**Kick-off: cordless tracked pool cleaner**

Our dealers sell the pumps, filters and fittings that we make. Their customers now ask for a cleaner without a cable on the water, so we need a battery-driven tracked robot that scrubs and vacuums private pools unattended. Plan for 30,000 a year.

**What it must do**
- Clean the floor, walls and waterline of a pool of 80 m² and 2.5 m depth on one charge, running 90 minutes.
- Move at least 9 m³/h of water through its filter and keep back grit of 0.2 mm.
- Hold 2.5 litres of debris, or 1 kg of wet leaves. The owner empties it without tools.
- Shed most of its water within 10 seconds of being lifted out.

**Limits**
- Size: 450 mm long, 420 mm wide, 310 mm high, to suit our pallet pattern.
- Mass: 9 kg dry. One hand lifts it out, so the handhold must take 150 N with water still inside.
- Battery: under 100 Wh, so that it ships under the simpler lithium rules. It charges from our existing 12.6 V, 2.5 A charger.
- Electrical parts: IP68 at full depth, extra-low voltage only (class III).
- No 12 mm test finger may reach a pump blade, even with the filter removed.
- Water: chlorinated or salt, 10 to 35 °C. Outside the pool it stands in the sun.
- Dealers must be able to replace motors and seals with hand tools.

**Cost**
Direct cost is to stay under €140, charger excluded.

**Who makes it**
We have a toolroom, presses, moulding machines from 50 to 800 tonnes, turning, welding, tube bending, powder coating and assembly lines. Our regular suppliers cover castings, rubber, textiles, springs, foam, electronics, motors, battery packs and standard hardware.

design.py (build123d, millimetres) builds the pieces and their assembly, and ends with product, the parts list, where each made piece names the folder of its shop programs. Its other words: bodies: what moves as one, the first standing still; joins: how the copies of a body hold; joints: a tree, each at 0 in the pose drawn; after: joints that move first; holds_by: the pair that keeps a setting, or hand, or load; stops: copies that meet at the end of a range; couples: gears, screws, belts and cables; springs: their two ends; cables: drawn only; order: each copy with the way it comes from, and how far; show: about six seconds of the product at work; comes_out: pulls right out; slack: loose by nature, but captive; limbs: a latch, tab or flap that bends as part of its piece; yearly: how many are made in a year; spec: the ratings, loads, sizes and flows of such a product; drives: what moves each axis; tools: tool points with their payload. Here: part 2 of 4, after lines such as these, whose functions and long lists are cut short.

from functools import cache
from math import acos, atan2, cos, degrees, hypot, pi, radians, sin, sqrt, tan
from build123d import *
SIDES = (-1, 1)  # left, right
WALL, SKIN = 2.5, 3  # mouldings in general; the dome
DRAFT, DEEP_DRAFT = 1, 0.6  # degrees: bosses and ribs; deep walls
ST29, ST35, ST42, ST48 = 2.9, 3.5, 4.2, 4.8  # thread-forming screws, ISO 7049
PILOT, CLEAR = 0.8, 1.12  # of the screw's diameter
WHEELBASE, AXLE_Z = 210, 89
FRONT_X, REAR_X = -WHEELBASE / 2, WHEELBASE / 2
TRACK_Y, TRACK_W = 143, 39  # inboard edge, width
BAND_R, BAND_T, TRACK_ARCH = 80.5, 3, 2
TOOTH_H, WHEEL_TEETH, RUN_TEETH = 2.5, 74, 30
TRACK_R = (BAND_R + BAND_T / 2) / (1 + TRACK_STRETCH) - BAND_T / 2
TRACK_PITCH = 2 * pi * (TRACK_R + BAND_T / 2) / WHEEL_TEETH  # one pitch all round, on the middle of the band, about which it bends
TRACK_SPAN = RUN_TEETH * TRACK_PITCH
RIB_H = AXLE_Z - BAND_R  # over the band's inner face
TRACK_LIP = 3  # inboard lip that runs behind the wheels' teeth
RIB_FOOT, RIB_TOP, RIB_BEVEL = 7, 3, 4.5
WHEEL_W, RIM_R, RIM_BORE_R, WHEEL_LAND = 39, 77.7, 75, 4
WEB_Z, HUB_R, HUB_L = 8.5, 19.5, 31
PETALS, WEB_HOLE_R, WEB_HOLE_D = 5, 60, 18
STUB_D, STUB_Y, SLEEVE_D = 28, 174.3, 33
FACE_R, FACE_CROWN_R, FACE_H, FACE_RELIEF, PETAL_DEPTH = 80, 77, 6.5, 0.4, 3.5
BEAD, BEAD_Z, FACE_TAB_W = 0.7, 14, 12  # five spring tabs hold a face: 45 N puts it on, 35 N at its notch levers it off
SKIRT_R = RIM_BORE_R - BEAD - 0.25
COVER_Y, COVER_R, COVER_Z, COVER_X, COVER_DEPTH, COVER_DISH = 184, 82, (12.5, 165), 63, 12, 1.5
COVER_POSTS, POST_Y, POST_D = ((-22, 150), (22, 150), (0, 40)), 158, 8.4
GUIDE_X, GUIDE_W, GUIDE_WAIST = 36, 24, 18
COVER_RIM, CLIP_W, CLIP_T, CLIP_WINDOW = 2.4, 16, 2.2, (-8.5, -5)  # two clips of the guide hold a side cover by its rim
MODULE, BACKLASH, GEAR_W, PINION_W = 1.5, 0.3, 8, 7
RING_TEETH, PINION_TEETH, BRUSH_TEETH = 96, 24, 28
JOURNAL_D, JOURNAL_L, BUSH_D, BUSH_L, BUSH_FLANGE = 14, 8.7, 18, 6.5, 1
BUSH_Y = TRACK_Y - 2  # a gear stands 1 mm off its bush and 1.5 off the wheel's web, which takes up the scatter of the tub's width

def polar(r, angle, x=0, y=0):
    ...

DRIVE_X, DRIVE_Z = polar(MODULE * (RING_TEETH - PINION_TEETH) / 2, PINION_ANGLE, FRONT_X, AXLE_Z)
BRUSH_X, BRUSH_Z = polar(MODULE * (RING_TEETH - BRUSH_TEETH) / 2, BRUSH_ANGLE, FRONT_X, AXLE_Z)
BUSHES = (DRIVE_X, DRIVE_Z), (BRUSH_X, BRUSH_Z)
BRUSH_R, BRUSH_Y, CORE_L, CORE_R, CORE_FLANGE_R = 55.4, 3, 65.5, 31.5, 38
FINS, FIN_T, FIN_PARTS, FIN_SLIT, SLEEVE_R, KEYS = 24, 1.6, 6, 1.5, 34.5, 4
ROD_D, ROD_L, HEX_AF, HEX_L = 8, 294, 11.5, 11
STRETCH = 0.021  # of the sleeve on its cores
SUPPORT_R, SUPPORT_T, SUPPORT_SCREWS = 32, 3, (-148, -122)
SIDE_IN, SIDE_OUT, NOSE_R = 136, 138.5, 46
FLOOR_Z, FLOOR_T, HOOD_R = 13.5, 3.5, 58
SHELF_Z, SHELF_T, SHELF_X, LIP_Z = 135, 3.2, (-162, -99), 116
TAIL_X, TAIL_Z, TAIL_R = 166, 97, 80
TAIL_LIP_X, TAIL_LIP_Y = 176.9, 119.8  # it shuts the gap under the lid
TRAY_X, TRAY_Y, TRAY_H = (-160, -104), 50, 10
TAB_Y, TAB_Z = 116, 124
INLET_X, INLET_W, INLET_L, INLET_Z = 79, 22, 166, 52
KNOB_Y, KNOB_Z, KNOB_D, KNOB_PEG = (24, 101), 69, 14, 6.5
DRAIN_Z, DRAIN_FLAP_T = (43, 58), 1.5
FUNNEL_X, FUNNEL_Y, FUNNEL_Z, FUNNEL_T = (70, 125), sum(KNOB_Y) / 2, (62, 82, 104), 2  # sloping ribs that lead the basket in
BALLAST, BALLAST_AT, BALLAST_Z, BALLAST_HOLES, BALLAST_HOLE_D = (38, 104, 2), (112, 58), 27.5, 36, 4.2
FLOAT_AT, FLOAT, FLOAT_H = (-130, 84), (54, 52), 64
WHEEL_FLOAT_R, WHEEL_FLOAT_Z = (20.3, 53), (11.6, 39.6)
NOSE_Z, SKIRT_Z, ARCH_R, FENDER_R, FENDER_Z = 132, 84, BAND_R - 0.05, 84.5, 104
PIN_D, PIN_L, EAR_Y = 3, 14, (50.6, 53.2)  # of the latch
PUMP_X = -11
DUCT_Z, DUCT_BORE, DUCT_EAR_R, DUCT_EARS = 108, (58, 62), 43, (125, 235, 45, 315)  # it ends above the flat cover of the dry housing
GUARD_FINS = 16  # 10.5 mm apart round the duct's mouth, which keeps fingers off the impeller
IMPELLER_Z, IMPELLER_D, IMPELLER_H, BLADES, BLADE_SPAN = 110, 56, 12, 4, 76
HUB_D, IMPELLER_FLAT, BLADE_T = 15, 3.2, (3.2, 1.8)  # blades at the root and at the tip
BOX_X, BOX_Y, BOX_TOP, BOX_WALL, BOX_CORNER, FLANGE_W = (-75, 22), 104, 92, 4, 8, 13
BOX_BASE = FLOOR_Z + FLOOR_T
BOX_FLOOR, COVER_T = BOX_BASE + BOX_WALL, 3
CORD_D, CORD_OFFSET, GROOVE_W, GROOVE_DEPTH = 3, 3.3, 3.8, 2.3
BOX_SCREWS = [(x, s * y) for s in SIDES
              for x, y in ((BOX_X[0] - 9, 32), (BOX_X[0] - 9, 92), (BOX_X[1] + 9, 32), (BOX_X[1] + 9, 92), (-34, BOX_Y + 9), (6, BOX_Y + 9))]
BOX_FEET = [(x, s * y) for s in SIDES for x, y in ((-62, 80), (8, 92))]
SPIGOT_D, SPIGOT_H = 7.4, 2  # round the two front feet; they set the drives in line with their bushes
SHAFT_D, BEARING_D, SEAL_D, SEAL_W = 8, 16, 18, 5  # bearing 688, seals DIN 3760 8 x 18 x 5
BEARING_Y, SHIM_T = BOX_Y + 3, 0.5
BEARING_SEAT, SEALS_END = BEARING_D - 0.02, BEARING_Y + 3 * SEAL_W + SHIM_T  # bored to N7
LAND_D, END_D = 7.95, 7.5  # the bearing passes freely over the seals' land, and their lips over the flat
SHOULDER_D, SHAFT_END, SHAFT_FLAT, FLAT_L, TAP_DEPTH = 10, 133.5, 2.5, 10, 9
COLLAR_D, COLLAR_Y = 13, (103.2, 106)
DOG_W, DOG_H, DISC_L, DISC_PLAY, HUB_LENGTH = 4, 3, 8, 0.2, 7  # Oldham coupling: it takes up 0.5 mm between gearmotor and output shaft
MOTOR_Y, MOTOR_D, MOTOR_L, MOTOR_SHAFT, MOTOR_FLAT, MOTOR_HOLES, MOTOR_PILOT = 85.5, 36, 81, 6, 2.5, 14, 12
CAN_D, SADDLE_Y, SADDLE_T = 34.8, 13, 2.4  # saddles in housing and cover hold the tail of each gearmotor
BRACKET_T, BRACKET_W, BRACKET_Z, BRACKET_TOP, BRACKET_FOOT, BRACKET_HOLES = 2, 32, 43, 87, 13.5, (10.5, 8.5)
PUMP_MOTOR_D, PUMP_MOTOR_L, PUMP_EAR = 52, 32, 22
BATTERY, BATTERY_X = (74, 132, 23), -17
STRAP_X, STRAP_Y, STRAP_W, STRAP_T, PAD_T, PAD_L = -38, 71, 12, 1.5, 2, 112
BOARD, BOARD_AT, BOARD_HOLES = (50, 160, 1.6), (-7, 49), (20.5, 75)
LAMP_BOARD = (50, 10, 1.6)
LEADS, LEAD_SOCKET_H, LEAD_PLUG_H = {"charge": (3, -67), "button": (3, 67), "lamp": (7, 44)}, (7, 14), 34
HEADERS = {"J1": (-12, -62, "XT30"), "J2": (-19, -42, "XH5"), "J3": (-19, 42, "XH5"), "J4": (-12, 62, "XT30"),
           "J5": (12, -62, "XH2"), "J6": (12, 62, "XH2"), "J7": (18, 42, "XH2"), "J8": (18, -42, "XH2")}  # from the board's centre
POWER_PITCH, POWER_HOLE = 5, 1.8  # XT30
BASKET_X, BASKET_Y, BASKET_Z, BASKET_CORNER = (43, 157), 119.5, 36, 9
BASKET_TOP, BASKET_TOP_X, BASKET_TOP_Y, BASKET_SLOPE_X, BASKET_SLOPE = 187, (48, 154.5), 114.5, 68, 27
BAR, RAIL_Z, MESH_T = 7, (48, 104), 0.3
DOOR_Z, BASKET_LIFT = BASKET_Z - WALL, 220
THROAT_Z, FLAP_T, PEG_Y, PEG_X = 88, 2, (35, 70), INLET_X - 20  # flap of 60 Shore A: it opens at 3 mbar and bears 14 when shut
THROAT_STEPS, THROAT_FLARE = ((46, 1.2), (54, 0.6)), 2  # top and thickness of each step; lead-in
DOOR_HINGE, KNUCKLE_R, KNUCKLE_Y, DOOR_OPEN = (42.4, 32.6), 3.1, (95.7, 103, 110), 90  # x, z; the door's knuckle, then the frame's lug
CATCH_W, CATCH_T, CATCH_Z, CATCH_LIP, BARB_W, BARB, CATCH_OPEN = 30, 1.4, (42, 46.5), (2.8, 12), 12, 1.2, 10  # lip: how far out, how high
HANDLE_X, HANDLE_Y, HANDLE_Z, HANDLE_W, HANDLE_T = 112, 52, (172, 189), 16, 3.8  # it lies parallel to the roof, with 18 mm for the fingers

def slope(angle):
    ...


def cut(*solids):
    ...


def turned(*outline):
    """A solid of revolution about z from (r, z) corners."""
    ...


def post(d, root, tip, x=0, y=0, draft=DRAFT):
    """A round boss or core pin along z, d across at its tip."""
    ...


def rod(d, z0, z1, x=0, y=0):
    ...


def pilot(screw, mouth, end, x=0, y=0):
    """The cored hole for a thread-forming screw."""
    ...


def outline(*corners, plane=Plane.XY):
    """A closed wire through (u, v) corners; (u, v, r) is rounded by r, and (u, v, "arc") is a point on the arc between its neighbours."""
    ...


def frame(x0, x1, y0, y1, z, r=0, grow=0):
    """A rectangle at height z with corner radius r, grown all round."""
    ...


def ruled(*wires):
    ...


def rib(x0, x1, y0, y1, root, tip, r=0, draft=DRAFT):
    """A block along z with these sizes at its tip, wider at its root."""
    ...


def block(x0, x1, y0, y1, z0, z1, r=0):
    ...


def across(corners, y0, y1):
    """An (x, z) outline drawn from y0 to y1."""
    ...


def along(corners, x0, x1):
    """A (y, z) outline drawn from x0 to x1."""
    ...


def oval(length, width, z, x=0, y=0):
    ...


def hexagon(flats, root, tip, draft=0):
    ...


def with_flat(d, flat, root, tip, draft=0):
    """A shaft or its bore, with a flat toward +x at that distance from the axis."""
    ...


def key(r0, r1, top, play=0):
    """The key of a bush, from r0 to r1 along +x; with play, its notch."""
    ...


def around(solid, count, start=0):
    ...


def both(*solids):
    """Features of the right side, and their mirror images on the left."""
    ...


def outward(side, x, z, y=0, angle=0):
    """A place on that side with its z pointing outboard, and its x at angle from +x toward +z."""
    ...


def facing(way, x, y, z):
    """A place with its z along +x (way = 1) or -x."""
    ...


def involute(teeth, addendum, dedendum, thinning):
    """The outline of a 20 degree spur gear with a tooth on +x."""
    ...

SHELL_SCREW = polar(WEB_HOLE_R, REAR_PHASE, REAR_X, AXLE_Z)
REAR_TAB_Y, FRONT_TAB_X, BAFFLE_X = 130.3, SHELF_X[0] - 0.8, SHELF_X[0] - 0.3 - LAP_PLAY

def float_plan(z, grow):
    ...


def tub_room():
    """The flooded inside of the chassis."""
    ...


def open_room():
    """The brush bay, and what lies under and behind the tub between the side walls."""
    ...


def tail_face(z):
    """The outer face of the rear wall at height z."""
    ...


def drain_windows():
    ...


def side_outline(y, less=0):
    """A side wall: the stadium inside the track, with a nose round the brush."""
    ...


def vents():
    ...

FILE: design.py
def funnel():
    """The ribs on one side that lead the basket onto the chimney, from 6 mm off its place."""
    (knee, low, high), t, foot = FUNNEL_Z, FUNNEL_T / 2, BOX_BASE - 1
    (front, rear), side = BASKET_X, BASKET_Y + 1
    flank = along([(side - 0.5, foot), (side, knee), (SIDE_IN + 0.5, high), (SIDE_IN + 0.5, foot)], 0, 200)
    ends = [across([(front - 7.2, foot), (front - 0.5, foot), (front - 1, knee), (front - 5.5, low), (front - 6.5, low)], 0, 200),
            across([(rear + 0.6, DOOR_Z - 1.5), (rear + 1, knee + 8), (TAIL_X - 2, high), (TAIL_X - 0.6, high), (TAIL_X - 0.5, TAIL_Z - 1),
                    (TAIL_X - 2, TAIL_Z - 1), (TAIL_X - 2.4, DOOR_Z + 4.5)], 0, 200)]
    return [*(flank & rib(x - t + 0.3, x + t - 0.3, 0, 200, foot, high, draft=DEEP_DRAFT) for x in FUNNEL_X),
            *(s & rib(0, 200, FUNNEL_Y - t + 0.3, FUNNEL_Y + t - 0.3, foot, high, draft=DEEP_DRAFT) for s in ends)]


BALLAST_SCREWS = [(BALLAST_AT[0], BALLAST_AT[1] + s * BALLAST_HOLES) for s in SIDES]


def make_chassis():
    """An open tub between two side walls that carry the running gear."""
    with BuildPart() as chassis:
        # Side walls with the tub between them
        add(ruled(side_outline(-SIDE_OUT, 0.1), side_outline(3 - SIDE_IN), side_outline(SIDE_IN - 3), side_outline(SIDE_OUT, 0.1)))
        cut(tub_room(), open_room())
        cut(*both(rib(TAIL_X - 6, TAIL_X + 6, TAIL_LIP_Y + 0.6, SIDE_IN - 2.2, TAIL_Z + 1, SKIRT_Z - 1)))  # room for cheeks and quadrants
        add(across([(TAIL_X - 1, TAIL_Z - WALL), (TAIL_LIP_X, TAIL_Z - 2), (TAIL_LIP_X, TAIL_Z), (TAIL_X - 1, TAIL_Z)], -TAIL_LIP_Y, TAIL_LIP_Y))
        # Outboard: stub axles, bush seats and the posts of the side covers
        wall = SIDE_OUT - 0.5
        for x in (FRONT_X, REAR_X):
            stub = post(STUB_D, wall, STUB_Y, draft=DEEP_DRAFT) - post(STUB_D - 5.4, STUB_Y, SIDE_OUT, draft=DEEP_DRAFT)
            stub -= key(STUB_D / 2 - 4, STUB_D, STUB_Y, 0.15)
            thrust = turned((SLEEVE_D / 2 + 0.5, wall), (HUB_R + 0.1, wall), (HUB_R, TRACK_Y - 0.3), (SLEEVE_D / 2 + 0.6, TRACK_Y - 0.3))
            webs = around(rib(3.5, STUB_D / 2 - 1.5, -0.6, 0.6, wall, STUB_Y - 3, draft=DEEP_DRAFT), 3, 90)
            add(both(outward(1, x, AXLE_Z) * stub.fuse(post(9.6, wall, STUB_Y, draft=DEEP_DRAFT), *webs), outward(1, x, AXLE_Z) * thrust))
        add(both(*(outward(1, x, z) * (post(BUSH_D + 5, wall, BUSH_Y) - key(0, BUSH_D, BUSH_Y + 0.5, 0.15)) for x, z in BUSHES),
                 outward(1, *SHELL_SCREW) * post(9, wall, SIDE_OUT + 1.5),
                 *(outward(1, x, z) * post(POST_D, wall, POST_Y - WALL) for x, z in COVER_POSTS)))
        # Lips along the front and the rear of the track, which keep it from walking inward
        lip = outward(1, FRONT_X, AXLE_Z) * turned((BAND_R - 3, wall), (BAND_R - 0.4, wall), (BAND_R - 0.5, TRACK_Y - 0.7), (BAND_R - 2.8, TRACK_Y - 0.7))
        add(both(lip & block(-250, FRONT_X, 0, 200, 0, 200), (lip & block(-250, FRONT_X, 0, 200, 0, 200)).mirror(Plane.YZ)))
        # On the shelf: tray, float pockets, and under it the bosses of the shell's tabs
        add([rib(*TRAY_X, -TRAY_Y, TRAY_Y, SHELF_Z - 1, SHELF_Z + TRAY_H, r=3) - rib(TRAY_X[0] + 2, TRAY_X[1] - 2, 2 - TRAY_Y, TRAY_Y - 2, SHELF_Z + TRAY_H,
                                                                                     SHELF_Z - 1, r=1.2),
             *both(Pos(*FLOAT_AT, SHELF_Z) * (ruled(float_plan(-1, 1.6), float_plan(12, 1.3)) - ruled(float_plan(-1, -0.6), float_plan(12, -0.35))),
                   along([(TAB_Y - 3.4, SHELF_Z - 1), (TAB_Y - 3.2, TAB_Z), (TAB_Y, TAB_Z - 3.2, "arc"), (TAB_Y + 3.2, TAB_Z), (TAB_Y + 3.4, SHELF_Z - 1)],
                         SHELF_X[0] + 1, SHELF_X[0] + 12),
                   facing(-1, FRONT_TAB_X, TAB_Y, TAB_Z) * post(9, -2, 0))])
        # On the floor: the inlet's chimney, rests and guides of the basket, bosses of the ballast, ribs and spigots that locate the dry housing
        inlet = (INLET_X - INLET_W / 2, INLET_X + INLET_W / 2, -INLET_L / 2, INLET_L / 2)
        add([ruled(frame(*inlet, BOX_BASE - 1, 4, 2.7), frame(*inlet, INLET_Z - 3, 4, 2.25), frame(*inlet, INLET_Z, 4, 1.2)),
             *both(rib(BASKET_X[0] + 2, REAR_X + 26, BASKET_Y - 3, BASKET_Y - 1.2, BOX_BASE - 2, DOOR_Z),
                   *(post(7.5, BOX_BASE - 1, BALLAST_Z, *at) for at in BALLAST_SCREWS),
                   *funnel(), post(SPIGOT_D, BOX_BASE - 1, BOX_BASE + SPIGOT_H, *BOX_FEET[0]),
                   rib(BOX_X[0] + 12, BOX_X[1] - 12, BOX_Y + BOX_WALL, BOX_Y + BOX_WALL + 1.8, BOX_BASE - 1, BOX_BASE + 6))])
        cut(ruled(frame(*inlet, FLOOR_Z - 1, 4, 0.5), frame(*inlet, INLET_Z + 1, 4)))
        # Rear wall: drain windows and the pegs of their flaps
        add(both(*(facing(1, tail_face(KNOB_Z), y, KNOB_Z) * post(KNOB_PEG, -1, 8) for y in KNOB_Y)))
        cut(*both(*drain_windows(), *(facing(1, tail_face(KNOB_Z), y, KNOB_Z) * pilot(ST29, 8, -0.5) for y in KNOB_Y)))
        cut(*both(*(outward(1, x, AXLE_Z) * pilot(ST48, STUB_Y, SIDE_OUT) for x in (FRONT_X, REAR_X)),
                  *(outward(1, x, z) * rod(BUSH_D, SIDE_IN - 2.5, TRACK_Y) for x, z in BUSHES),
                  *(outward(1, x, z) * pilot(ST35, POST_Y - WALL, SIDE_OUT) for x, z in COVER_POSTS),
                  outward(1, *SHELL_SCREW) * post(ST35 * CLEAR - 0.1, POST_Y, SIDE_IN - 2.5, draft=DEEP_DRAFT),
                  facing(1, SHELF_X[0], TAB_Y, TAB_Z) * pilot(ST35, -2, 13),
                  rib(SHELF_X[0] + 3.2, SHELF_X[0] + 10, TAB_Y - 1.3, TAB_Y + 1.3, SHELF_Z, TAB_Z + 3.4),
                  *(pilot(ST35, BALLAST_Z, FLOOR_Z + 1.8, *at) for at in BALLAST_SCREWS)),
            *(rod(ST42 * CLEAR, FLOOR_Z, BOX_BASE + SPIGOT_H, x, y) for x, y in BOX_FEET), *vents(),
            *(rod(ST35 * CLEAR, SHELF_Z - SHELF_T, SHELF_Z, x) for x in SUPPORT_SCREWS))
    return chassis.part


def make_knob():
    """It caps a peg of the rear wall and holds a drain flap; z = 0 lies on the flap."""
    with BuildPart() as knob:
        with BuildSketch(Plane.XZ):
            add(Face(outline((KNOB_D / 2 - 2, 0), (KNOB_D / 2, 0), (KNOB_D / 2 - 0.3, 11, 4), (3.1, 11), (3, 8.3), (ST29 * CLEAR / 2, 8.3),
                             (ST29 * CLEAR / 2, 8 - DRAIN_FLAP_T),
                             (KNOB_PEG / 2 + 0.1, 8 - DRAIN_FLAP_T), (KNOB_PEG / 2 + 0.2, 4), (KNOB_D / 2 - 2.1, 4))))
        revolve(axis=Axis.Z)
    return knob.part


DRAIN_FLAP = (KNOB_Y[1] - KNOB_Y[0] + 16, KNOB_Z - DRAIN_Z[0] + 4, 8)  # length; height below and above the pegs


def make_drain_flap():
    with BuildPart() as flap:
        with BuildSketch():
            add(Face(frame(-DRAIN_FLAP[0] / 2, DRAIN_FLAP[0] / 2, -DRAIN_FLAP[1], DRAIN_FLAP[2], 0, 3)))
            with GridLocations(KNOB_Y[1] - KNOB_Y[0], 0, 2, 1):
                Circle(KNOB_PEG / 2, mode=Mode.SUBTRACT)
        extrude(amount=DRAIN_FLAP_T)
    return flap.part


def make_ballast():
    with BuildPart() as plate:
        with BuildSketch():
            RectangleRounded(*BALLAST[:2], 4)
            with GridLocations(0, 2 * BALLAST_HOLES, 1, 2):
                Circle(BALLAST_HOLE_D / 2, mode=Mode.SUBTRACT)
        extrude(amount=BALLAST[2])
    return plate.part


# ---------------------------------------------------------------- running gear; z points outboard from the track's inboard edge

TRACK_Z, ARCH_RISE = TRACK_R + RIB_H, TRACK_ARCH + 2 * (BAND_R - TRACK_R)  # the lower run lies on the floor, the upper on its guide
ARCH_SWEEP = 2 * degrees(atan2(ARCH_RISE, TRACK_SPAN / 2))
ARCH_DROP = TRACK_SPAN / 2 / slope(ARCH_SWEEP)  # of the upper run's centre below the loop's


def track_loop(r):
    x = TRACK_SPAN / 2
    top = lambda s: polar(r, 90 - s * ARCH_SWEEP, s * x)
    return outline((-x, -r), (x, -r), (x + r, 0, "arc"), top(1), (0, r + ARCH_RISE, "arc"), top(-1), (-x - r, 0, "arc"))


def on_track(teeth):
    """The place on the band's inner face that lies so many teeth from the middle of the lower run; its y points outward."""
    whole = 2 * RUN_TEETH + WHEEL_TEETH
    teeth = (teeth + whole / 2) % whole - whole / 2
    n, side = abs(teeth), 1 if teeth >= 0 else -1
    if n <= RUN_TEETH / 2:
        (x, y), angle = (n * TRACK_PITCH, -TRACK_R), -90
    elif n < (RUN_TEETH + WHEEL_TEETH) / 2:
        angle = -90 + (n - RUN_TEETH / 2) * 360 / WHEEL_TEETH
        x, y = polar(TRACK_R, angle, TRACK_SPAN / 2)
    else:
        r = ARCH_DROP + TRACK_R + ARCH_RISE
        angle = degrees(acos((whole / 2 - n) * TRACK_PITCH / r))
        x, y = polar(r, angle, 0, -ARCH_DROP)
    return Location((side * x, y, 0), side * (angle - 90))


def make_track():
    """An endless band with teeth inside and bevelled cross ribs outside."""
    teeth = 2 * RUN_TEETH + WHEEL_TEETH
    with BuildPart() as track:
        with BuildSketch():
            add(Face(track_loop(TRACK_R + BAND_T), [track_loop(TRACK_R)]))
            with Locations(*(on_track(k + 0.5) for k in range(teeth))):
                Polygon((-1.05, -TOOTH_H), (1.05, -TOOTH_H), (1.85, 0.5), (-1.85, 0.5), align=None)
        extrude(amount=TRACK_W)
        add(Solid.extrude(Face(track_loop(TRACK_R + 1), [track_loop(TRACK_R - TOOTH_H - 0.1)]), (0, 0, TRACK_LIP)))
        level = lambda y, w, end: Wire.make_polygon([(-w / 2, y, end), (w / 2, y, end), (w / 2, y, TRACK_W - end), (-w / 2, y, TRACK_W - end)])
        tread = ruled(level(BAND_T - 0.5, RIB_FOOT, 0.2), level(RIB_H, RIB_TOP, RIB_BEVEL))
        add([on_track(k) * tread for k in range(0, teeth, 2)])
    return track.part


def make_wheel():
    """Teeth for the track outside, a ring gear inside; the front and rear wheels are one moulding."""
    taper = (WHEEL_W - WHEEL_LAND) * slope(0.55)
    cogs = lambda z, less: outline(*(polar(r - less, 360 * k / WHEEL_TEETH + degrees(s * (w - less) / r)) for k in range(WHEEL_TEETH)
                                     for r, w, s in ((RIM_R, 1.9, -1), (BAND_R, 1.2, -1), (BAND_R, 1.2, 1), (RIM_R, 1.9, 1))), plane=Plane.XY.offset(z))
    bore, top = SLEEVE_D / 2 + 0.12, WEB_Z + WALL
    with BuildPart() as wheel:
        add([ruled(cogs(WHEEL_LAND, taper), cogs(WHEEL_W, 0)), turned((0, 0), (RIM_R - taper - 0.2, 0), (RIM_R - taper - 0.1, WHEEL_LAND), (0, WHEEL_LAND))])
        cut(turned((HUB_R + 0.1, top), (RIM_BORE_R - 0.3, top), (RIM_BORE_R, WHEEL_W - 0.4), (RIM_BORE_R + 0.4, WHEEL_W), (0, WHEEL_W), (0, HUB_L),
                   (HUB_R - 0.1, HUB_L)))
        # A short bead for each tab of the face, midway between two ribs, where the rim gives
        crest, z = SKIRT_R + 0.1, WHEEL_W - BEAD_Z
        bead = turned((crest, z), (crest + 1, z - 1), (crest + 1, z + 2.7), (crest, z + 0.5))
        add(around(bead & block(0, BAND_R, -FACE_TAB_W / 2 - 1, FACE_TAB_W / 2 + 1, 0, WHEEL_W), PETALS))
        cut(Solid.extrude(Face(involute(RING_TEETH, 1.25, 0.9, -BACKLASH)), (0, 0, GEAR_W)) - post(2 * HUB_R - 0.3, WEB_Z, 0),
            turned((HUB_R, GEAR_W), (70, GEAR_W), (69.5, WEB_Z), (HUB_R, WEB_Z)))
        add(around(rib(HUB_R - 1, RIM_BORE_R + 0.6, -0.8, 0.8, top - 1, HUB_L - 3), PETALS, 180 / PETALS))
        add(around(rib(RIM_BORE_R - 5, RIM_BORE_R + 0.6, -0.7, 0.7, HUB_L - 4, WHEEL_W - 5), PETALS, 180 / PETALS))  # keys for the wheel face
        cut(turned((0, 0), (bore - HUB_L * slope(DEEP_DRAFT) + 0.4, 0), (bore - HUB_L * slope(DEEP_DRAFT), 0.4), (bore, HUB_L), (0, HUB_L)),
            *around(rod(WEB_HOLE_D, GEAR_W, top, WEB_HOLE_R), PETALS))
    return wheel.part


def make_wheel_float():
    """Closed-cell foam round a wheel's hub, behind its face; the wheel's ribs key it, and a screwdriver passes beside it to the web's holes."""
    (bore, r), (low, high) = WHEEL_FLOAT_R, WHEEL_FLOAT_Z
    lean = (high - low) * slope(DRAFT)
    with BuildPart() as foam:
        with BuildSketch(Plane.XZ):
            Polygon((bore, low), (r, low), (r - lean, high), (bore + lean, high), align=None)
        revolve(axis=Axis.Z)
        cut(*around(rib(0, r + 2, -1.3, 1.3, low, HUB_L - 2.5), PETALS, 180 / PETALS))
    return foam.part


def petal(z, grow):
    """A shield that points at the hub."""
    half = [(15 - grow, 2.5 + grow * 0.55), (*(32, 14.5 + grow), "arc"), (52, 20.5 + grow), (64 + grow * 0.8, 13 + grow * 0.6)]
    return outline(*half, (66.5 + grow, 0, "arc"), *((u, -v, *w) for u, v, *w in half[::-1]), plane=Plane.XY.offset(z))


def skirt_bead():
    """The outside of a wheel face's skirt, from the barb of a tab up to the brim; the barb's catch slopes at 45 degrees."""
    barb, spigot = SKIRT_R + BEAD, RIM_BORE_R - 0.2
    return [(barb, -BEAD_Z - BEAD - 0.5), (barb, -BEAD_Z - BEAD + 0.05), (SKIRT_R, -BEAD_Z + 0.05), (SKIRT_R, -2), (spigot, -1.3), (spigot, 0),
            (RIM_R - 0.4, 0), (RIM_R, FACE_RELIEF)]


def pry_notch():
    return block(RIM_BORE_R + 0.5, FACE_R + 30, -5, 5, -0.1, 1.2)


def make_wheel_face():
    """z = 0 lies on the wheel's rim; its brim hides the teeth and keeps the track on."""
    skirt, inner, floor, tip, half = SKIRT_R, FACE_H - WALL, FACE_H - PETAL_DEPTH, -BEAD_Z - 3, FACE_TAB_W / 2
    dart = lambda points, g, z: outline(*((u + g * du, v + g * dv) for u, v, du, dv in points), plane=Plane.XY.offset(z))
    darts = (((47, 0, 3, 0), (65, -4.5, -0.8, 1.3), (65, 4.5, -0.8, -1.3)), ((13, -1.6, 0.8, 1), (36, 0, -8, 0), (13, 1.6, 0.8, -1)))
    with BuildPart() as face:
        with BuildSketch(Plane.XZ):
            add(Face(outline((0, inner), (skirt - 6, inner), (skirt - 1.8, 0.8), (skirt - 1.5, tip), (skirt - 0.1, tip), *skirt_bead(), (FACE_R, FACE_RELIEF),
                             (FACE_R - 0.1, 2.2), (FACE_CROWN_R, 2.5), (FACE_CROWN_R - 3.3, FACE_H - 1.2, "arc"), (FACE_CROWN_R - 8, FACE_H), (0, FACE_H))))
        revolve(axis=Axis.Z)
        tabs = around(rib(0, FACE_R, -half, half, -2, tip - 1), PETALS)
        slits = around(rib(skirt - 4, FACE_R, -half - 1.8, half + 1.8, tip - 1, -2), PETALS)
        cut(rod(2 * FACE_R, tip - 1, -8).fuse(*slits).cut(*tabs), pry_notch())
        add(around(ruled(petal(inner + 0.2, -0.6), petal(floor - 2, -3.2)), PETALS))
        cut(*around(ruled(petal(FACE_H + 0.1, 0), petal(floor, -3.6)), PETALS))
        cut(*(s for points in darts for s in around(ruled(dart(points, 0, FACE_H), dart(points, 1, FACE_H - 1.2)), PETALS, 180 / PETALS)))
        cut(*around(rib(skirt - 4, skirt + 2, -1, 1, -9, -1, draft=2), PETALS, 180 / PETALS))
    return face.part


def make_axle_bush():
    """A flanged cap, keyed to the stub axle, round which the wheel turns."""
    end, lean = STUB_Y - TRACK_Y, (STUB_Y - TRACK_Y) * slope(DEEP_DRAFT)
    with BuildPart() as bush:
        with BuildSketch(Plane.XZ):
            Polygon((STUB_D / 2 + lean + 0.5, 0), (SLEEVE_D / 2 - lean - 0.3, 0), (SLEEVE_D / 2 - lean, 0.6), (SLEEVE_D / 2, end), (HUB_R, end),
                    (HUB_R, end + WALL), (ST48 * CLEAR / 2, end + WALL),
                    (ST48 * CLEAR / 2, end), (STUB_D / 2 + 0.16, end), (STUB_D / 2 + lean + 0.16, 0.5), align=None)
        revolve(axis=Axis.Z)
        add(key(STUB_D / 2 - 3, STUB_D / 2 + 1, end))
    return bush.part


def make_wall_bush():
    """z = 0 lies on its seat outside the side wall, to which it is keyed; the gear keeps it in."""
    bore, r, lean = JOURNAL_D / 2 + 0.12, BUSH_D / 2 - 0.12, BUSH_L * slope(DEEP_DRAFT)
    with BuildPart() as bush:
        with BuildSketch(Plane.XZ):
            Polygon((bore + lean, -BUSH_L), (r - 0.4, -BUSH_L), (r - lean, 0.8 - BUSH_L), (r, 0), (BUSH_D / 2 + 2.5, 0), (BUSH_D / 2 + 2.5, BUSH_FLANGE),
                    (bore + 0.3, BUSH_FLANGE), (bore, BUSH_FLANGE - 0.3), (bore, 0), align=None)
        revolve(axis=Axis.Z)
        add(key(BUSH_D / 2 - 0.5, BUSH_D / 2 + 2.2, 0.5))
    return bush.part


def spur_wheel(teeth):
    """Rim, web and journal of the pinion and the brush gear."""
    root = MODULE * (teeth / 2 - 1.25)
    with BuildPart() as gear:
        with BuildSketch():
            add(Face(involute(teeth, 1, 1.25, 0)))
        extrude(amount=PINION_W)
        cut(turned((JOURNAL_D / 2, WALL), (root - 2.4, WALL), (root - 2.2, GEAR_W), (JOURNAL_D / 2 - 0.2, GEAR_W)))
        add(post(JOURNAL_D - 0.2, 0, -JOURNAL_L, draft=DEEP_DRAFT))
    return gear.part


def make_pinion():
    """A D bore takes the output shaft, and a screw from outboard holds it on."""
    end = SHAFT_END - TRACK_Y
    with BuildPart() as pinion:
        add(spur_wheel(PINION_TEETH))
        add(post(JOURNAL_D - 0.7, -JOURNAL_L, end - FLAT_L))
        cut(with_flat(END_D, SHAFT_FLAT, end - FLAT_L, end, DEEP_DRAFT), rod(3.4, end, end + 3), post(8, GEAR_W, end + WALL, draft=DEEP_DRAFT))
    return pinion.part


def make_brush_gear():
    """Its hexagon drives the outer brush core; its bore turns on the brush rod."""
    nose = BRUSH_Y + 2 * CORE_L - TRACK_Y
    with BuildPart() as gear:
        add(spur_wheel(BRUSH_TEETH))
        add([rod(JOURNAL_D - 0.2, -JOURNAL_L, nose), hexagon(HEX_AF + 0.08, nose, nose - HEX_L + 0.5, DEEP_DRAFT)])
        cut(post(ROD_D + 0.3, nose - HEX_L, PINION_W - WALL, draft=DEEP_DRAFT))
    return gear.part


def clip_windows():
    """The windows in the lower and the upper rim of a side cover, each with its way out."""
    return [block(-CLIP_W / 2 - 0.5, CLIP_W / 2 + 0.5, z - AXLE_Z - s * (COVER_RIM + 0.3), z - AXLE_Z + s * 30, *CLIP_WINDOW) for s, z in zip(SIDES, COVER_Z)]


def make_side_cover():
    """The waisted plate between the wheels, dished between two raised arcs; z = 0 is its outer face, y = 0 the height of the axles."""
    low, high = (z - AXLE_Z for z in COVER_Z)
    wheels = lambda *rz: [Pos(x, 0) * turned((0, rz[0][1]), *rz, (0, rz[-1][1])) for x in (FRONT_X, REAR_X)]
    inner, foot = -COVER_DISH - 2.1, POST_Y - COVER_Y
    with BuildPart() as cover:
        add(rib(-COVER_X, COVER_X, low + 0.3, high - 0.3, -COVER_DEPTH, 0))
        cut(*wheels((COVER_R, -COVER_DEPTH), (COVER_R + 0.2, -3), (COVER_R + 2.5, -2), (COVER_R + 7, 0)))
        cut(block(-COVER_X, COVER_X, low, high, -COVER_DISH, 0).cut(*wheels((COVER_R + 12, -COVER_DISH), (COVER_R + 8.5, 0))))
        room = rib(2 - COVER_X, COVER_X - 2, low + COVER_RIM, high - COVER_RIM, -COVER_DEPTH, inner)
        cut(room.cut(*wheels((COVER_R + 2.1, -COVER_DEPTH), (COVER_R + 2.3, -5), (COVER_R + 5, inner))), *clip_windows())
        # Three tubes stand on the guide, over the heads of its screws
        add([post(9.6, inner + 0.5, foot, x, z - AXLE_Z, DEEP_DRAFT) for x, z in COVER_POSTS])
        cut(*(post(6.5, foot, inner, x, z - AXLE_Z, DEEP_DRAFT) for x, z in COVER_POSTS))
    return cover.part


CLIP_FACES = [(s, z - AXLE_Z - s * (COVER_RIM + 0.4)) for s, z in zip(SIDES, COVER_Z)]  # the way that each barb points, and the face it stands on
GUIDE_TOP = BAND_R - TOOTH_H + TRACK_ARCH - 0.3
CLIP_Z = COVER_Y - POST_Y + CLIP_WINDOW[0] + 0.8  # crest of the barbs


def clip_face():
    """The outer face of a clip, from its root over the barb to its tip."""
    return [(0, 0), (0.2, CLIP_Z - 1.1), (1.2, CLIP_Z - 0.1), (1.2, CLIP_Z + 0.4), (-0.2, CLIP_Z + 2.8)]


def make_track_guide():
    """A shoe under the upper run, on a web that is screwed to the chassis from outboard and carries the side cover; z = 0 is the web's outer face."""
    top = GUIDE_TOP
    arc = lambda x, drop: (x, top - drop - x * x / 1500)
    shoe = lambda z, g: outline(arc(g - GUIDE_X, g), (*arc(0, g), "arc"), arc(GUIDE_X - g, g), arc(GUIDE_X - g, 3 - g), (*arc(0, 3 - g), "arc"),
                                arc(g - GUIDE_X, 3 - g), plane=Plane.XY.offset(z))
    hole_y = COVER_POSTS[0][1] - AXLE_Z
    with BuildPart() as guide:
        with BuildSketch(Plane.XY.offset(-WALL)):
            half = [(GUIDE_WAIST, CLIP_FACES[0][1]), (GUIDE_WAIST, hole_y - 22), (30, hole_y - 6), (30, top - 2)]
            Polygon(*half, *((-x, y) for x, y in half[::-1]), align=None)
        extrude(amount=WALL)
        cut(block(-CLIP_W / 2 - 0.3, CLIP_W / 2 + 0.3, CLIP_FACES[1][1], top, -WALL, 0))  # window under the upper barb
        add(ruled(shoe(-GUIDE_W / 2, 0.15), shoe(0, 0), shoe(GUIDE_W / 2, 0.15)))
        clip = [(-CLIP_T, 0), *clip_face(), (0.4 - CLIP_T, CLIP_Z + 2.8)]
        add([along([(y + s * u, z) for u, z in clip], -20, 20) & rib(0.3 - CLIP_W / 2, CLIP_W / 2 - 0.3, -100, 100, 0, CLIP_Z + 3, draft=DEEP_DRAFT)
             for s, y in CLIP_FACES])
        add([post(POST_D + 3.2, -1, -2 * WALL, x, z - AXLE_Z) for x, z in COVER_POSTS])  # cups over the chassis' posts
        cut(*(s for x, z in COVER_POSTS
              for s in (post(POST_D + 0.2, -2 * WALL, -WALL, x, z - AXLE_Z, draft=4), rod(ST35 * CLEAR, -WALL, 0, x, z - AXLE_Z))))
    return guide.part


# ---------------------------------------------------------------- brush

CORE_TAPER = CORE_L * slope(DEEP_DRAFT)


def core_keys(grow=0):
    plan = lambda z, less: frame(CORE_R - 2.2, CORE_R + 1.2 + grow - less, -1.8 - grow + less, 1.8 + grow - less, z)
    return around(ruled(plan(WALL, 0), plan(CORE_L, CORE_TAPER)), KEYS)


def make_brush_core():
    """Two of them, mouth to mouth, carry one sleeve; z = 0 is the flange's outer face."""
    with BuildPart() as core:
        with BuildSketch(Plane.XZ):
            Polygon((0, 0), (CORE_FLANGE_R - 1, 0), (CORE_FLANGE_R, 1), (CORE_FLANGE_R, WALL), (CORE_R, WALL), (CORE_R - CORE_TAPER, CORE_L),
                    (CORE_R - CORE_TAPER - 1.8, CORE_L),
                    (CORE_R - 3, WALL), (8.9, WALL), (8.7, HEX_L + WALL), (6.3, HEX_L + WALL), (6.1, 22), (0, 22), align=None)
        revolve(axis=Axis.Z)
        add(core_keys())
        cut(hexagon(HEX_AF, 0, HEX_L, DEEP_DRAFT), post(ROD_D + 0.25, 22, HEX_L, draft=DEEP_DRAFT), *around(rod(10, 0, WALL, 19), KEYS, 45))
    return core.part


def make_brush_sleeve():
    length, bore = 2 * (CORE_L - WALL), CORE_R * (1 - STRETCH)
    part = (length + FIN_SLIT) / FIN_PARTS
    with BuildPart() as sleeve:
        with BuildSketch(Plane.XZ):
            Polygon((bore, WALL), (SLEEVE_R, WALL), (SLEEVE_R, WALL + length), (bore, WALL + length), (bore - CORE_TAPER, CORE_L), align=None)
        revolve(axis=Axis.Z)
        comb = [corner for k in range(FIN_PARTS) for z in [WALL + k * part]
                for corner in ((SLEEVE_R + 5, z), (BRUSH_R, z), (BRUSH_R, z + part - FIN_SLIT), (SLEEVE_R + 5, z + part - FIN_SLIT))]
        add(around(across([(SLEEVE_R - 1, WALL), *comb[1:-1], (SLEEVE_R - 1, WALL + length)], -FIN_T / 2, FIN_T / 2), FINS, 180 / FINS))
        cut(*core_keys(0.05), *(spline.mirror(Plane.XY.offset(CORE_L)) for spline in core_keys(0.05)))
    return sleeve.part


def make_brush_support():
    """It hangs from the shelf between the brush halves; the origin is on the rod, y is up."""
    top, (front, rear) = SHELF_Z - SHELF_T - BRUSH_Z, (x - BRUSH_X for x in SUPPORT_SCREWS)
    with BuildPart() as support:
        with BuildSketch(Plane.XY.offset(-SUPPORT_T / 2)):
            Circle(SUPPORT_R)
            Polygon((-20, 20), (26, 12), (rear + 2, top), (front - 2, top), align=None)
        extrude(amount=SUPPORT_T)
        add(rod(ROD_D + 7, -BRUSH_Y + 0.3, BRUSH_Y - 0.3))
        add([Pos(x, 0) * Rot(-90, 0, 0) * rod(7.5, top - 14, top) for x in (front, rear)])
        bore = [(ROD_D / 2 + 0.1 + flare, s * z) for s in SIDES for flare, z in ((1, BRUSH_Y), (0, BRUSH_Y - 1))[::-s]]
        cut(turned((0, -BRUSH_Y), *bore, (0, BRUSH_Y)), *(Pos(x, 0) * Rot(-90, 0, 0) * pilot(ST35, top, top - 12) for x in (front, rear)))
    return support.part


def make_brush_rod():
    """It slides through cores and support, and is kept between the floors of the two gears' bores."""
    with BuildPart() as bar:
        Cylinder(ROD_D / 2, ROD_L)
        chamfer(bar.edges().filter_by(GeomType.CIRCLE), 0.5)
    return bar.part


# ---------------------------------------------------------------- dry housing and pump

BRACKET_SCREWS = [(DRIVE_X + k * BRACKET_HOLES[0], s * (MOTOR_Y + BRACKET_HOLES[1])) for s in SIDES for k in SIDES]
BOARD_SCREWS = [(BOARD_AT[0] + k * BOARD_HOLES[0], s * BOARD_HOLES[1]) for s in SIDES for k in SIDES]
PUMP_SCREWS = [(PUMP_X + k * PUMP_EAR, s * PUMP_EAR) for s in SIDES for k in SIDES]
STRAP_Z = BOX_FLOOR + BATTERY[2] + 0.7 * PAD_T
LID_TOP = BOX_TOP + COVER_T
PUMP_SEALS = (BOX_TOP + 1.5, BOX_TOP + 3.5 + SEAL_W)  # with a grease chamber between them
DESICCANT_AT = (-22, 91)


def box_plan(z, grow):
    return frame(*BOX_X, -BOX_Y, BOX_Y, z, BOX_CORNER, grow)


def box_room(z0, z1, grow=0):
    return ruled(*(box_plan(z, grow - (BOX_TOP - z) * slope(DEEP_DRAFT)) for z in (z0, z1)))

def saddles(x0, x1, root, tip, play):
    """A rib under or over the tail of each gearmotor."""
    return both(rib(x0, x1, SADDLE_Y - SADDLE_T / 2, SADDLE_Y + SADDLE_T / 2, root, tip, draft=DEEP_DRAFT)
                - outward(1, DRIVE_X, DRIVE_Z) * rod(CAN_D + 2 * play, 0, MOTOR_Y))


def make_dry_housing(stock=0):
    """The sealed box of motors, battery and board; no hole for a screw goes through its walls."""
    posts = [(BRACKET_Z, BRACKET_SCREWS), (STRAP_Z, [(STRAP_X, s * STRAP_Y) for s in SIDES]), (BOARD_AT[1], BOARD_SCREWS)]
    seat, seals, step = BEARING_SEAT / 2 - stock, SEAL_D / 2 - stock, BEARING_Y + SEAL_W  # from the bearing's seat to the wider one of the seals
    with BuildPart() as housing:
        add([box_room(BOX_BASE, BOX_TOP, BOX_WALL), ruled(box_plan(BOX_TOP - 4.2, 1), box_plan(BOX_TOP - 4, FLANGE_W - 0.1), box_plan(BOX_TOP, FLANGE_W))])
        add([*(post(7.2, BOX_TOP - 2, BOX_TOP - 11, x, y) for x, y in BOX_SCREWS),
             *both(outward(1, DRIVE_X, DRIVE_Z) * post(SEAL_D + 6, BOX_Y + 1, SEALS_END + 0.5))])
        cut(box_room(BOX_FLOOR, BOX_TOP),
            ruled(box_plan(BOX_TOP - GROOVE_DEPTH, CORD_OFFSET + GROOVE_W / 2), box_plan(BOX_TOP, CORD_OFFSET + GROOVE_W / 2 + 0.05))
            - ruled(box_plan(BOX_TOP - GROOVE_DEPTH, CORD_OFFSET - GROOVE_W / 2), box_plan(BOX_TOP, CORD_OFFSET - GROOVE_W / 2 - 0.05)))
        # On the floor: blind bosses for the chassis' screws, posts, the gearmotors' saddles and the battery's cradle
        add([*(post(8.6, BOX_FLOOR - 1, BOX_BASE + 16.5, x, y) for x, y in BOX_FEET),
             *(post(5.8, BOX_FLOOR - 1, z, x, y, DEEP_DRAFT) for z, places in posts for x, y in places),
             *(rib(x - 1, x + 1, y, y / abs(y) * (BOX_Y + 1), BOX_FLOOR - 1, BRACKET_Z - 1) for x, y in BRACKET_SCREWS),
             *saddles(BOX_X[0] - 1, DRIVE_X + 0.6, BOX_FLOOR - 1, DRIVE_Z - 5, 0.1),
             *(rib(BATTERY_X + s * (BATTERY[0] / 2 + 0.4), BATTERY_X + s * (BATTERY[0] / 2 + 2.2), -50, 50, BOX_FLOOR - 1, BOX_FLOOR + 9) for s in SIDES),
             *both(rib(-20, 4, BATTERY[1] / 2 + 0.4, BATTERY[1] / 2 + 2.2, BOX_FLOOR - 1, BOX_FLOOR + 9))])
        cut(*(pilot(ST42, BOX_BASE, BOX_BASE + 14, x, y) for x, y in BOX_FEET), *(pilot(ST29, z, z - 20, x, y) for z, places in posts for x, y in places),
            *(pilot(ST35, BOX_TOP, BOX_TOP - 11, x, y) for x, y in BOX_SCREWS),
            *both(Pos(*BOX_FEET[0]) * Rot(0, 0, 90) * ruled(oval(SPIGOT_D + 1.5, SPIGOT_D + 0.3, BOX_BASE),
                                                            oval(SPIGOT_D + 1.3, SPIGOT_D + 0.1, BOX_BASE + SPIGOT_H + 0.2)),
                  outward(1, DRIVE_X, DRIVE_Z) * turned((0, BOX_Y - 1), (7, BOX_Y - 1), (7, BEARING_Y), (seat, BEARING_Y), (seat, step - 0.4 - stock),
                                                        (BEARING_SEAT / 2 + 0.4, step), (seals, step), (seals, SEALS_END - stock),
                                                        (SEAL_D / 2 + 0.5, SEALS_END + 0.5), (0, SEALS_END + 0.5))))
    return housing.part


def make_dry_cover():
    tower, seat = PUMP_SEALS[1] + SEAL_W + 0.5, SEAL_D / 2
    land, mouth = PUMP_SEALS[0] + SEAL_W, DUCT_BORE[0] / 2 + WALL + 0.45
    finger = across([(mouth - 0.3, LID_TOP - 1), (mouth + 6, LID_TOP - 1), (mouth + 5, DUCT_Z + 9), (mouth + 2.5, DUCT_Z + 9), (mouth, DUCT_Z + 5)], -3, 3)
    with BuildPart() as cover:
        add(ruled(box_plan(BOX_TOP, FLANGE_W), box_plan(LID_TOP, FLANGE_W - 0.1)))
        # Spigot below; above, a stiffening rim and ribs, the tower of the pump's seals and blind bosses for its motor
        add([ruled(box_plan(BOX_TOP - 3, -0.6), box_plan(BOX_TOP, -0.25)) - ruled(box_plan(BOX_TOP - 3, -2.2), box_plan(BOX_TOP, -2.3)),
             ruled(box_plan(LID_TOP, 4.4), box_plan(LID_TOP + 6, 4.2)) - ruled(box_plan(LID_TOP, 2.2), box_plan(LID_TOP + 6, 2.4)),
             *both(*(rib(BOX_X[0] - 3, BOX_X[1] + 3, y, y + 1.8, LID_TOP - 1, LID_TOP + 5) for y in (53.6, 84))),
             post(SEAL_D + 5.6, LID_TOP - 1, tower, PUMP_X), *(post(6.4, LID_TOP - 1, BOX_TOP + 10.5, x, y) for x, y in PUMP_SCREWS)])
        # A cage of fins centres the duct's mouth and guards the impeller; two saddles close over the gearmotors
        add([Pos(PUMP_X, 0) * s for s in around(finger & rib(0, 50, -0.7, 0.7, LID_TOP - 1, DUCT_Z + 9, draft=DEEP_DRAFT), GUARD_FINS, 180 / GUARD_FINS)])
        add(saddles(DRIVE_X - 10, DRIVE_X + CAN_D / 2 + 1.6, BOX_TOP + 1, DRIVE_Z + 5, 0.3))
        cut(Pos(PUMP_X, 0) * turned((0, BOX_TOP), (SEAL_D / 2 + 0.4, BOX_TOP), (seat, BOX_TOP + 0.5), (seat, land), (6, land), (6, PUMP_SEALS[1]),
                                    (seat, PUMP_SEALS[1]),
                                    (seat, tower - 0.5), (SEAL_D / 2 + 0.4, tower), (0, tower)),
            *(pilot(ST29, BOX_TOP, BOX_TOP + 8, x, y) for x, y in PUMP_SCREWS), *(rod(ST35 * CLEAR, BOX_TOP, LID_TOP, x, y) for x, y in BOX_SCREWS),
            *(rod(12.2, BOX_TOP, LID_TOP, *at) for at in LEADS.values()))
    return cover.part


def make_housing_seal():
    """A moulded cord; z = 0 is its middle plane."""
    with BuildPart() as seal:
        with BuildSketch(Plane.XZ):
            with Locations((BOX_X[1] + CORD_OFFSET, 0)):
                Circle(CORD_D / 2)
        sweep(path=box_plan(0, CORD_OFFSET))
    return seal.part


def make_motor_bracket():
    """z = 0 lies on the housing's posts, y = 0 on the gearmotor's face."""
    axis, t = DRIVE_Z - BRACKET_Z, BRACKET_T
    with BuildPart() as bracket:
        with BuildSketch(Plane.YZ):
            add(Face(outline((0, BRACKET_TOP - BRACKET_Z), (0, 0, 2 * t), (BRACKET_FOOT, 0), (BRACKET_FOOT, t), (t, t, t), (t, BRACKET_TOP - BRACKET_Z))))
        extrude(amount=BRACKET_W / 2, both=True)
        fillet(bracket.edges().filter_by(Axis.Z).group_by(Axis.Y)[-1] + bracket.edges().filter_by(Axis.Y).group_by(Axis.Z)[-1], 2)
        cut(outward(1, 0, axis) * rod(MOTOR_PILOT + 0.2, 0, t), *(outward(1, 0, axis + s * MOTOR_HOLES) * rod(3.4, 0, t) for s in SIDES),
            *(rod(3.3, 0, t, s * BRACKET_HOLES[0], BRACKET_HOLES[1]) for s in SIDES))
    return bracket.part


def make_battery_strap():
    with BuildPart() as strap:
        with BuildSketch():
            RectangleRounded(STRAP_W, 2 * STRAP_Y + STRAP_W, 3)
            with GridLocations(0, 2 * STRAP_Y, 1, 2):
                Circle(3.3 / 2, mode=Mode.SUBTRACT)
        extrude(amount=STRAP_T)
    return strap.part


def make_battery_pad():
    with BuildPart() as pad:
        with BuildSketch():
            RectangleRounded(STRAP_W, PAD_L, 2)
        extrude(amount=PAD_T)
    return pad.part


def dog(z0, z1, play=0):
    """A tongue of the coupling along x, or with play its slot."""
    return block(-COLLAR_D, COLLAR_D, -DOG_W / 2 - play, DOG_W / 2 + play, z0, z1)


def make_output_shaft():
    """z is the distance from the centre plane. The tongue on its collar lies in the coupling's disc; the far end takes the pinion."""
    (face, end), seat, flat = COLLAR_Y, BEARING_Y + SEAL_W, SHAFT_END - FLAT_L - 0.3
    start = face - DOG_H
    with BuildPart() as shaft:
        with BuildSketch(Plane.XZ):
            Polygon((0, start), (COLLAR_D / 2, start), (COLLAR_D / 2, end), (SHOULDER_D / 2, end),
                    (SHOULDER_D / 2, BEARING_Y), (SHAFT_D / 2, BEARING_Y), (SHAFT_D / 2, seat), (LAND_D / 2, seat), (LAND_D / 2, flat - 1), (END_D / 2, flat),
                    (END_D / 2, SHAFT_END - 0.5), (END_D / 2 - 0.5, SHAFT_END), (0, SHAFT_END), align=None)
        revolve(axis=Axis.Z)
        cut(turned((0, SHAFT_END), (1.5, SHAFT_END), (1.5, SHAFT_END - TAP_DEPTH), (1.25, SHAFT_END - TAP_DEPTH), (1.25, SHAFT_END - TAP_DEPTH - 1.5),
                   (0, SHAFT_END - TAP_DEPTH - 1.5 - 1.25 / slope(70))),
            block(SHAFT_FLAT, 6, -5, 5, flat, SHAFT_END), rod(COLLAR_D + 1, start, face) - dog(start, face))
    return shaft.part


def hub_bore(z0, z1):
    return with_flat(MOTOR_SHAFT + 0.02, MOTOR_FLAT + 0.02, z0, z1)


def make_coupling_hub():
    """It slides onto the gearmotor's 6 mm D shaft, and is kept between the flat's shoulder and the disc; its dogs stand square to the tongue of the output shaft."""
    with BuildPart() as hub:
        with BuildSketch():
            Circle(COLLAR_D / 2)
        extrude(amount=HUB_LENGTH)
        add(Rot(0, 0, 90) * dog(HUB_LENGTH, HUB_LENGTH + DOG_H) & rod(COLLAR_D, 0, HUB_LENGTH + DOG_H))
        cut(hub_bore(0, HUB_LENGTH + DOG_H))
    return hub.part


def make_coupling_disc():
    """It floats between hub and output shaft, with a slot across each face."""
    bore, r = DOG_W / 2 - 0.5, COLLAR_D / 2
    with BuildPart() as disc:
        with BuildSketch(Plane.XZ):
            Polygon((bore, 0), (r - 0.1, 0), (r, DISC_L / 2), (r - 0.1, DISC_L), (bore, DISC_L), align=None)
        revolve(axis=Axis.Z)
        cut(Rot(0, 0, 90) * dog(0, DOG_H, 0.05), dog(DISC_L - DOG_H, DISC_L, 0.05))
    return disc.part


def blade_thickness(r):
    return BLADE_T[0] + (BLADE_T[1] - BLADE_T[0]) * (2 * r - HUB_D) / (IMPELLER_D - HUB_D)


def blade_edge(r, way):
    return polar(r, way * BLADE_SPAN / 2)


def make_impeller():
    """Four screw blades of about 48 mm pitch; turning anticlockwise from above, it throws the water up."""
    def section(r):
        thick = blade_thickness(r)
        (x, lead), (_, trail) = blade_edge(r, 1), blade_edge(r, -1)
        return Wire.make_polygon([(x, lead, 0), (x, lead, thick), (x, trail, IMPELLER_H), (x, trail, IMPELLER_H - thick)])
    with BuildPart() as impeller:
        add(around(ruled(section(HUB_D / 2 - 1), section(IMPELLER_D * 0.66)), BLADES))
        add(rod(IMPELLER_D, 0, IMPELLER_H), mode=Mode.INTERSECT)
        add(post(HUB_D, 0, IMPELLER_H + 1, draft=DEEP_DRAFT))
        cut(with_flat(SHAFT_D, IMPELLER_FLAT, 0, FLAT_L, DEEP_DRAFT), rod(5.3, 0, IMPELLER_H + 1))
    return impeller.part


def make_main_board():
    with BuildPart() as board:
        with BuildSketch():
            RectangleRounded(*BOARD[:2], 2)
            with GridLocations(2 * BOARD_HOLES[0], 2 * BOARD_HOLES[1], 2, 2):
                Circle(3.2 / 2, mode=Mode.SUBTRACT)
            with Locations(*((x, y + s * POWER_PITCH / 2) for x, y, kind in HEADERS.values() if kind == "XT30" for s in SIDES)):
                Circle(POWER_HOLE / 2, mode=Mode.SUBTRACT)
        extrude(amount=BOARD[2])
    return board.part


def make_lamp_board():
    with BuildPart() as board:
        with BuildSketch():
            RectangleRounded(*LAMP_BOARD[:2], 1)
        extrude(amount=LAMP_BOARD[2])
    return board.part


# ---------------------------------------------------------------- filter basket

def basket_at(z, inset=0):
    """Front, rear and side of the basket at height z."""
    f = (z - BASKET_Z) / (BASKET_TOP - BASKET_Z)
    mix = lambda a, b: a + (b - a) * f
    return mix(BASKET_X[0], BASKET_TOP_X[0]) + inset, mix(BASKET_X[1], BASKET_TOP_X[1]) - inset, mix(BASKET_Y, BASKET_TOP_Y) - inset


def roof_at(x, inset=0):
    return BASKET_TOP - (x - BASKET_SLOPE_X) * slope(BASKET_SLOPE) - inset / cos(radians(BASKET_SLOPE))


def basket_plan(z, inset=0):
    front, rear, side = basket_at(z)
    return frame(front, rear, -side, side, z, BASKET_CORNER, -inset)


def basket_body(inset):
    knee = BASKET_SLOPE_X - inset * slope(BASKET_SLOPE / 2)
    roof = across([(0, 0), (0, BASKET_TOP - inset), (knee, BASKET_TOP - inset, 12 - inset), (200, roof_at(200, inset)), (200, 0)], -150, 150)
    return ruled(basket_plan(BASKET_Z, inset), basket_plan(BASKET_TOP + 1, inset)) & roof


FRONT_TOP, REAR_TOP, POST_W = BASKET_TOP - 9, 130, BASKET_CORNER + 4


def wall_windows(top):
    """(y, z) outlines of the windows in the front or rear wall: four wide, two high."""
    rows = (RAIL_Z[0], RAIL_Z[1] - BAR / 2), (RAIL_Z[1] + BAR / 2, top)
    columns = (lambda z: BAR / 2, lambda z: HANDLE_Y - BAR / 2), (lambda z: HANDLE_Y + BAR / 2, lambda z: basket_at(z)[2] - POST_W)
    return [[(s * a(low), low), (s * b(low), low), (s * b(high), high), (s * a(high), high)] for s in SIDES for a, b in columns for low, high in rows]


def side_windows():
    """(x, z) outlines of the windows in a side wall."""
    middle, low, rail = 102, RAIL_Z[0], RAIL_Z[1]
    columns = (lambda z: basket_at(z)[0] + POST_W, lambda z: middle - BAR / 2), (lambda z: middle + BAR / 2, lambda z: basket_at(z)[1] - POST_W)
    return [window for a, b in columns for window in ([(a(low), low), (b(low), low), (b(rail), rail - BAR / 2), (a(rail), rail - BAR / 2)],
                                                      [(a(rail), rail + BAR / 2), (b(rail), rail + BAR / 2), (b(150), roof_at(b(150), 8)),
                                                       (a(175), min(roof_at(a(175), 8), FRONT_TOP))])]


DOOR_NOTCH = DOOR_HINGE[0] + KNUCKLE_R + 0.3


def hinge_lug():
    """A block on the front rail with a ramp up the corner post; under it the lug for the door's pin, whose tail stops the door."""
    (x, z), r, (inner, low, high) = DOOR_HINGE, KNUCKLE_R, KNUCKLE_Y
    wall, stop = BASKET_X[0] + 1.5, x + DOOR_Z - z
    lug = across([(x - r, BASKET_Z), (x - r + 0.1, z - 1), (stop - 2, z - 7), (stop, z - 7), (stop, z - r + 0.2), (*polar(r - 0.1, -35, x, z), "arc"),
                  (x + r - 0.1, z), (x + r, BASKET_Z)], 0, 200)
    return [lug & rib(0, 60, low + 0.15, high - 0.15, BASKET_Z, z - 8, draft=DEEP_DRAFT),
            across([(x - r, BASKET_Z), (wall, BASKET_Z), (wall, BASKET_Z + 8), (x - r + 0.1, BASKET_Z + 2.5)], inner, high),
            across([(x - r + 0.6, BASKET_Z + 1), (wall, BASKET_Z + 1), (basket_at(85)[0] + 1, 85), (basket_at(85)[0] - 0.5, 85)], high - 2.8, high - 1)]


def make_basket_frame():
    """A lattice with a sloping roof, open below; the mesh is welded to its inner faces."""
    rear, (low, high) = BASKET_X[1], CATCH_Z
    with BuildPart() as basket:
        add(basket_body(0))
        add([*both(post(6.5, roof_at(HANDLE_X) - 4, HANDLE_Z[0], HANDLE_X, HANDLE_Y)),
             across([(rear - 2, low - 1), (rear + 0.3 + BARB, high - 0.7), (rear + 0.3 + BARB, high), (rear - 2, high)], -BARB_W / 2, BARB_W / 2),
             *both(*hinge_lug())])
        cut(basket_body(WALL))
        columns = (BAR / 2, HANDLE_Y - BAR / 2 - 1), (HANDLE_Y + BAR / 2 + 1, BASKET_TOP_Y - POST_W)
        cut(*(along(w, 30, 64) for w in wall_windows(FRONT_TOP)), *(along(w, 151, 170) for w in wall_windows(REAR_TOP)),
            *both(*(across(w, BASKET_TOP_Y - 6, 130) for w in side_windows())),
            *both(*(rib(*xs, *ys, 190, 130) for xs in ((76, HANDLE_X - 6), (HANDLE_X + 6, 145)) for ys in columns),
                  pilot(ST29, HANDLE_Z[0], roof_at(HANDLE_X) - 0.6, HANDLE_X, HANDLE_Y),
                  outward(1, *DOOR_HINGE) * rod(PIN_D - 0.05, KNUCKLE_Y[1] - 1, KNUCKLE_Y[2] + 1)))
    return basket.part


@cache
def mesh_panel(which):
    """The plane of a mesh panel on the frame's inner face, and its outline in that plane."""
    edge, low = BASKET_CORNER + 0.3, BASKET_Z + 6
    front, rear, side = (lambda z, k=k: basket_at(z, WALL)[k] for k in range(3))
    half = lambda z: basket_at(z, edge)[2]
    if which == "roof":
        corners = [(x, s * half(roof_at(x)), roof_at(x, WALL)) for s, x in ((1, 72), (1, 149), (-1, 149), (-1, 72))]
    elif which in ("front", "rear"):
        wall, top, way = (front, FRONT_TOP + 4, 1) if which == "front" else (rear, REAR_TOP + 5, -1)
        corners = [(wall(z), way * s * half(z), z) for s, z in ((-1, low), (1, low), (1, top), (-1, top))]
    else:
        a, b = basket_at(182, edge)[0], basket_at(138, edge)[1]
        corners = [(x, which * side(z), z)
                   for x, z in ((basket_at(low, edge)[0], low), (basket_at(low, edge)[1], low), (b, roof_at(b, 3.5)),
                                (BASKET_SLOPE_X, roof_at(BASKET_SLOPE_X, 3.5)), (a, roof_at(BASKET_SLOPE_X, 3.5)))]
    p = [Vector(c) for c in corners]
    plane = Plane(p[0], x_dir=p[1] - p[0], z_dir=(p[1] - p[0]).cross(p[2] - p[0]))
    return plane, [(round(v.X, 1), round(v.Y, 1)) for v in map(plane.to_local_coords, p)]


def mesh_sheet(which):
    with BuildPart() as mesh:
        with BuildSketch():
            Polygon(*mesh_panel(which)[1], align=None)
        extrude(amount=MESH_T)
    return mesh.part


def make_front_mesh():
    return mesh_sheet("front")


def make_rear_mesh():
    return mesh_sheet("rear")


def make_roof_mesh():
    return mesh_sheet("roof")


def make_side_mesh():
    return mesh_sheet(1)


def throat_plan(z, grow):
    return frame(INLET_X - INLET_W / 2, INLET_X + INLET_W / 2, -INLET_L / 2, INLET_L / 2, z, 4, 2.8 + grow - (z - DOOR_Z) * slope(DEEP_DRAFT))


def catch_face():
    """The face of the door's catch that looks at the frame, from its root up to the tip of its thumb lip."""
    x, (out, high) = BASKET_X[1] + 0.3, CATCH_LIP
    return [(x, BASKET_Z - 0.3), (x + 0.15, CATCH_Z[1] + 3), (x + 0.15 + out, CATCH_Z[1] + 3 + high)]


def catch_window(x1):
    return block(BASKET_X[1] + 0.3, x1, -BARB_W / 2 - 0.5, BARB_W / 2 + 0.5, CATCH_Z[0] - 0.1, CATCH_Z[1] + 0.1)


def throat_room(grow=0):
    return ruled(throat_plan(DOOR_Z, THROAT_FLARE + grow), throat_plan(DOOR_Z + 2 * THROAT_FLARE, grow), throat_plan(THROAT_Z, grow))
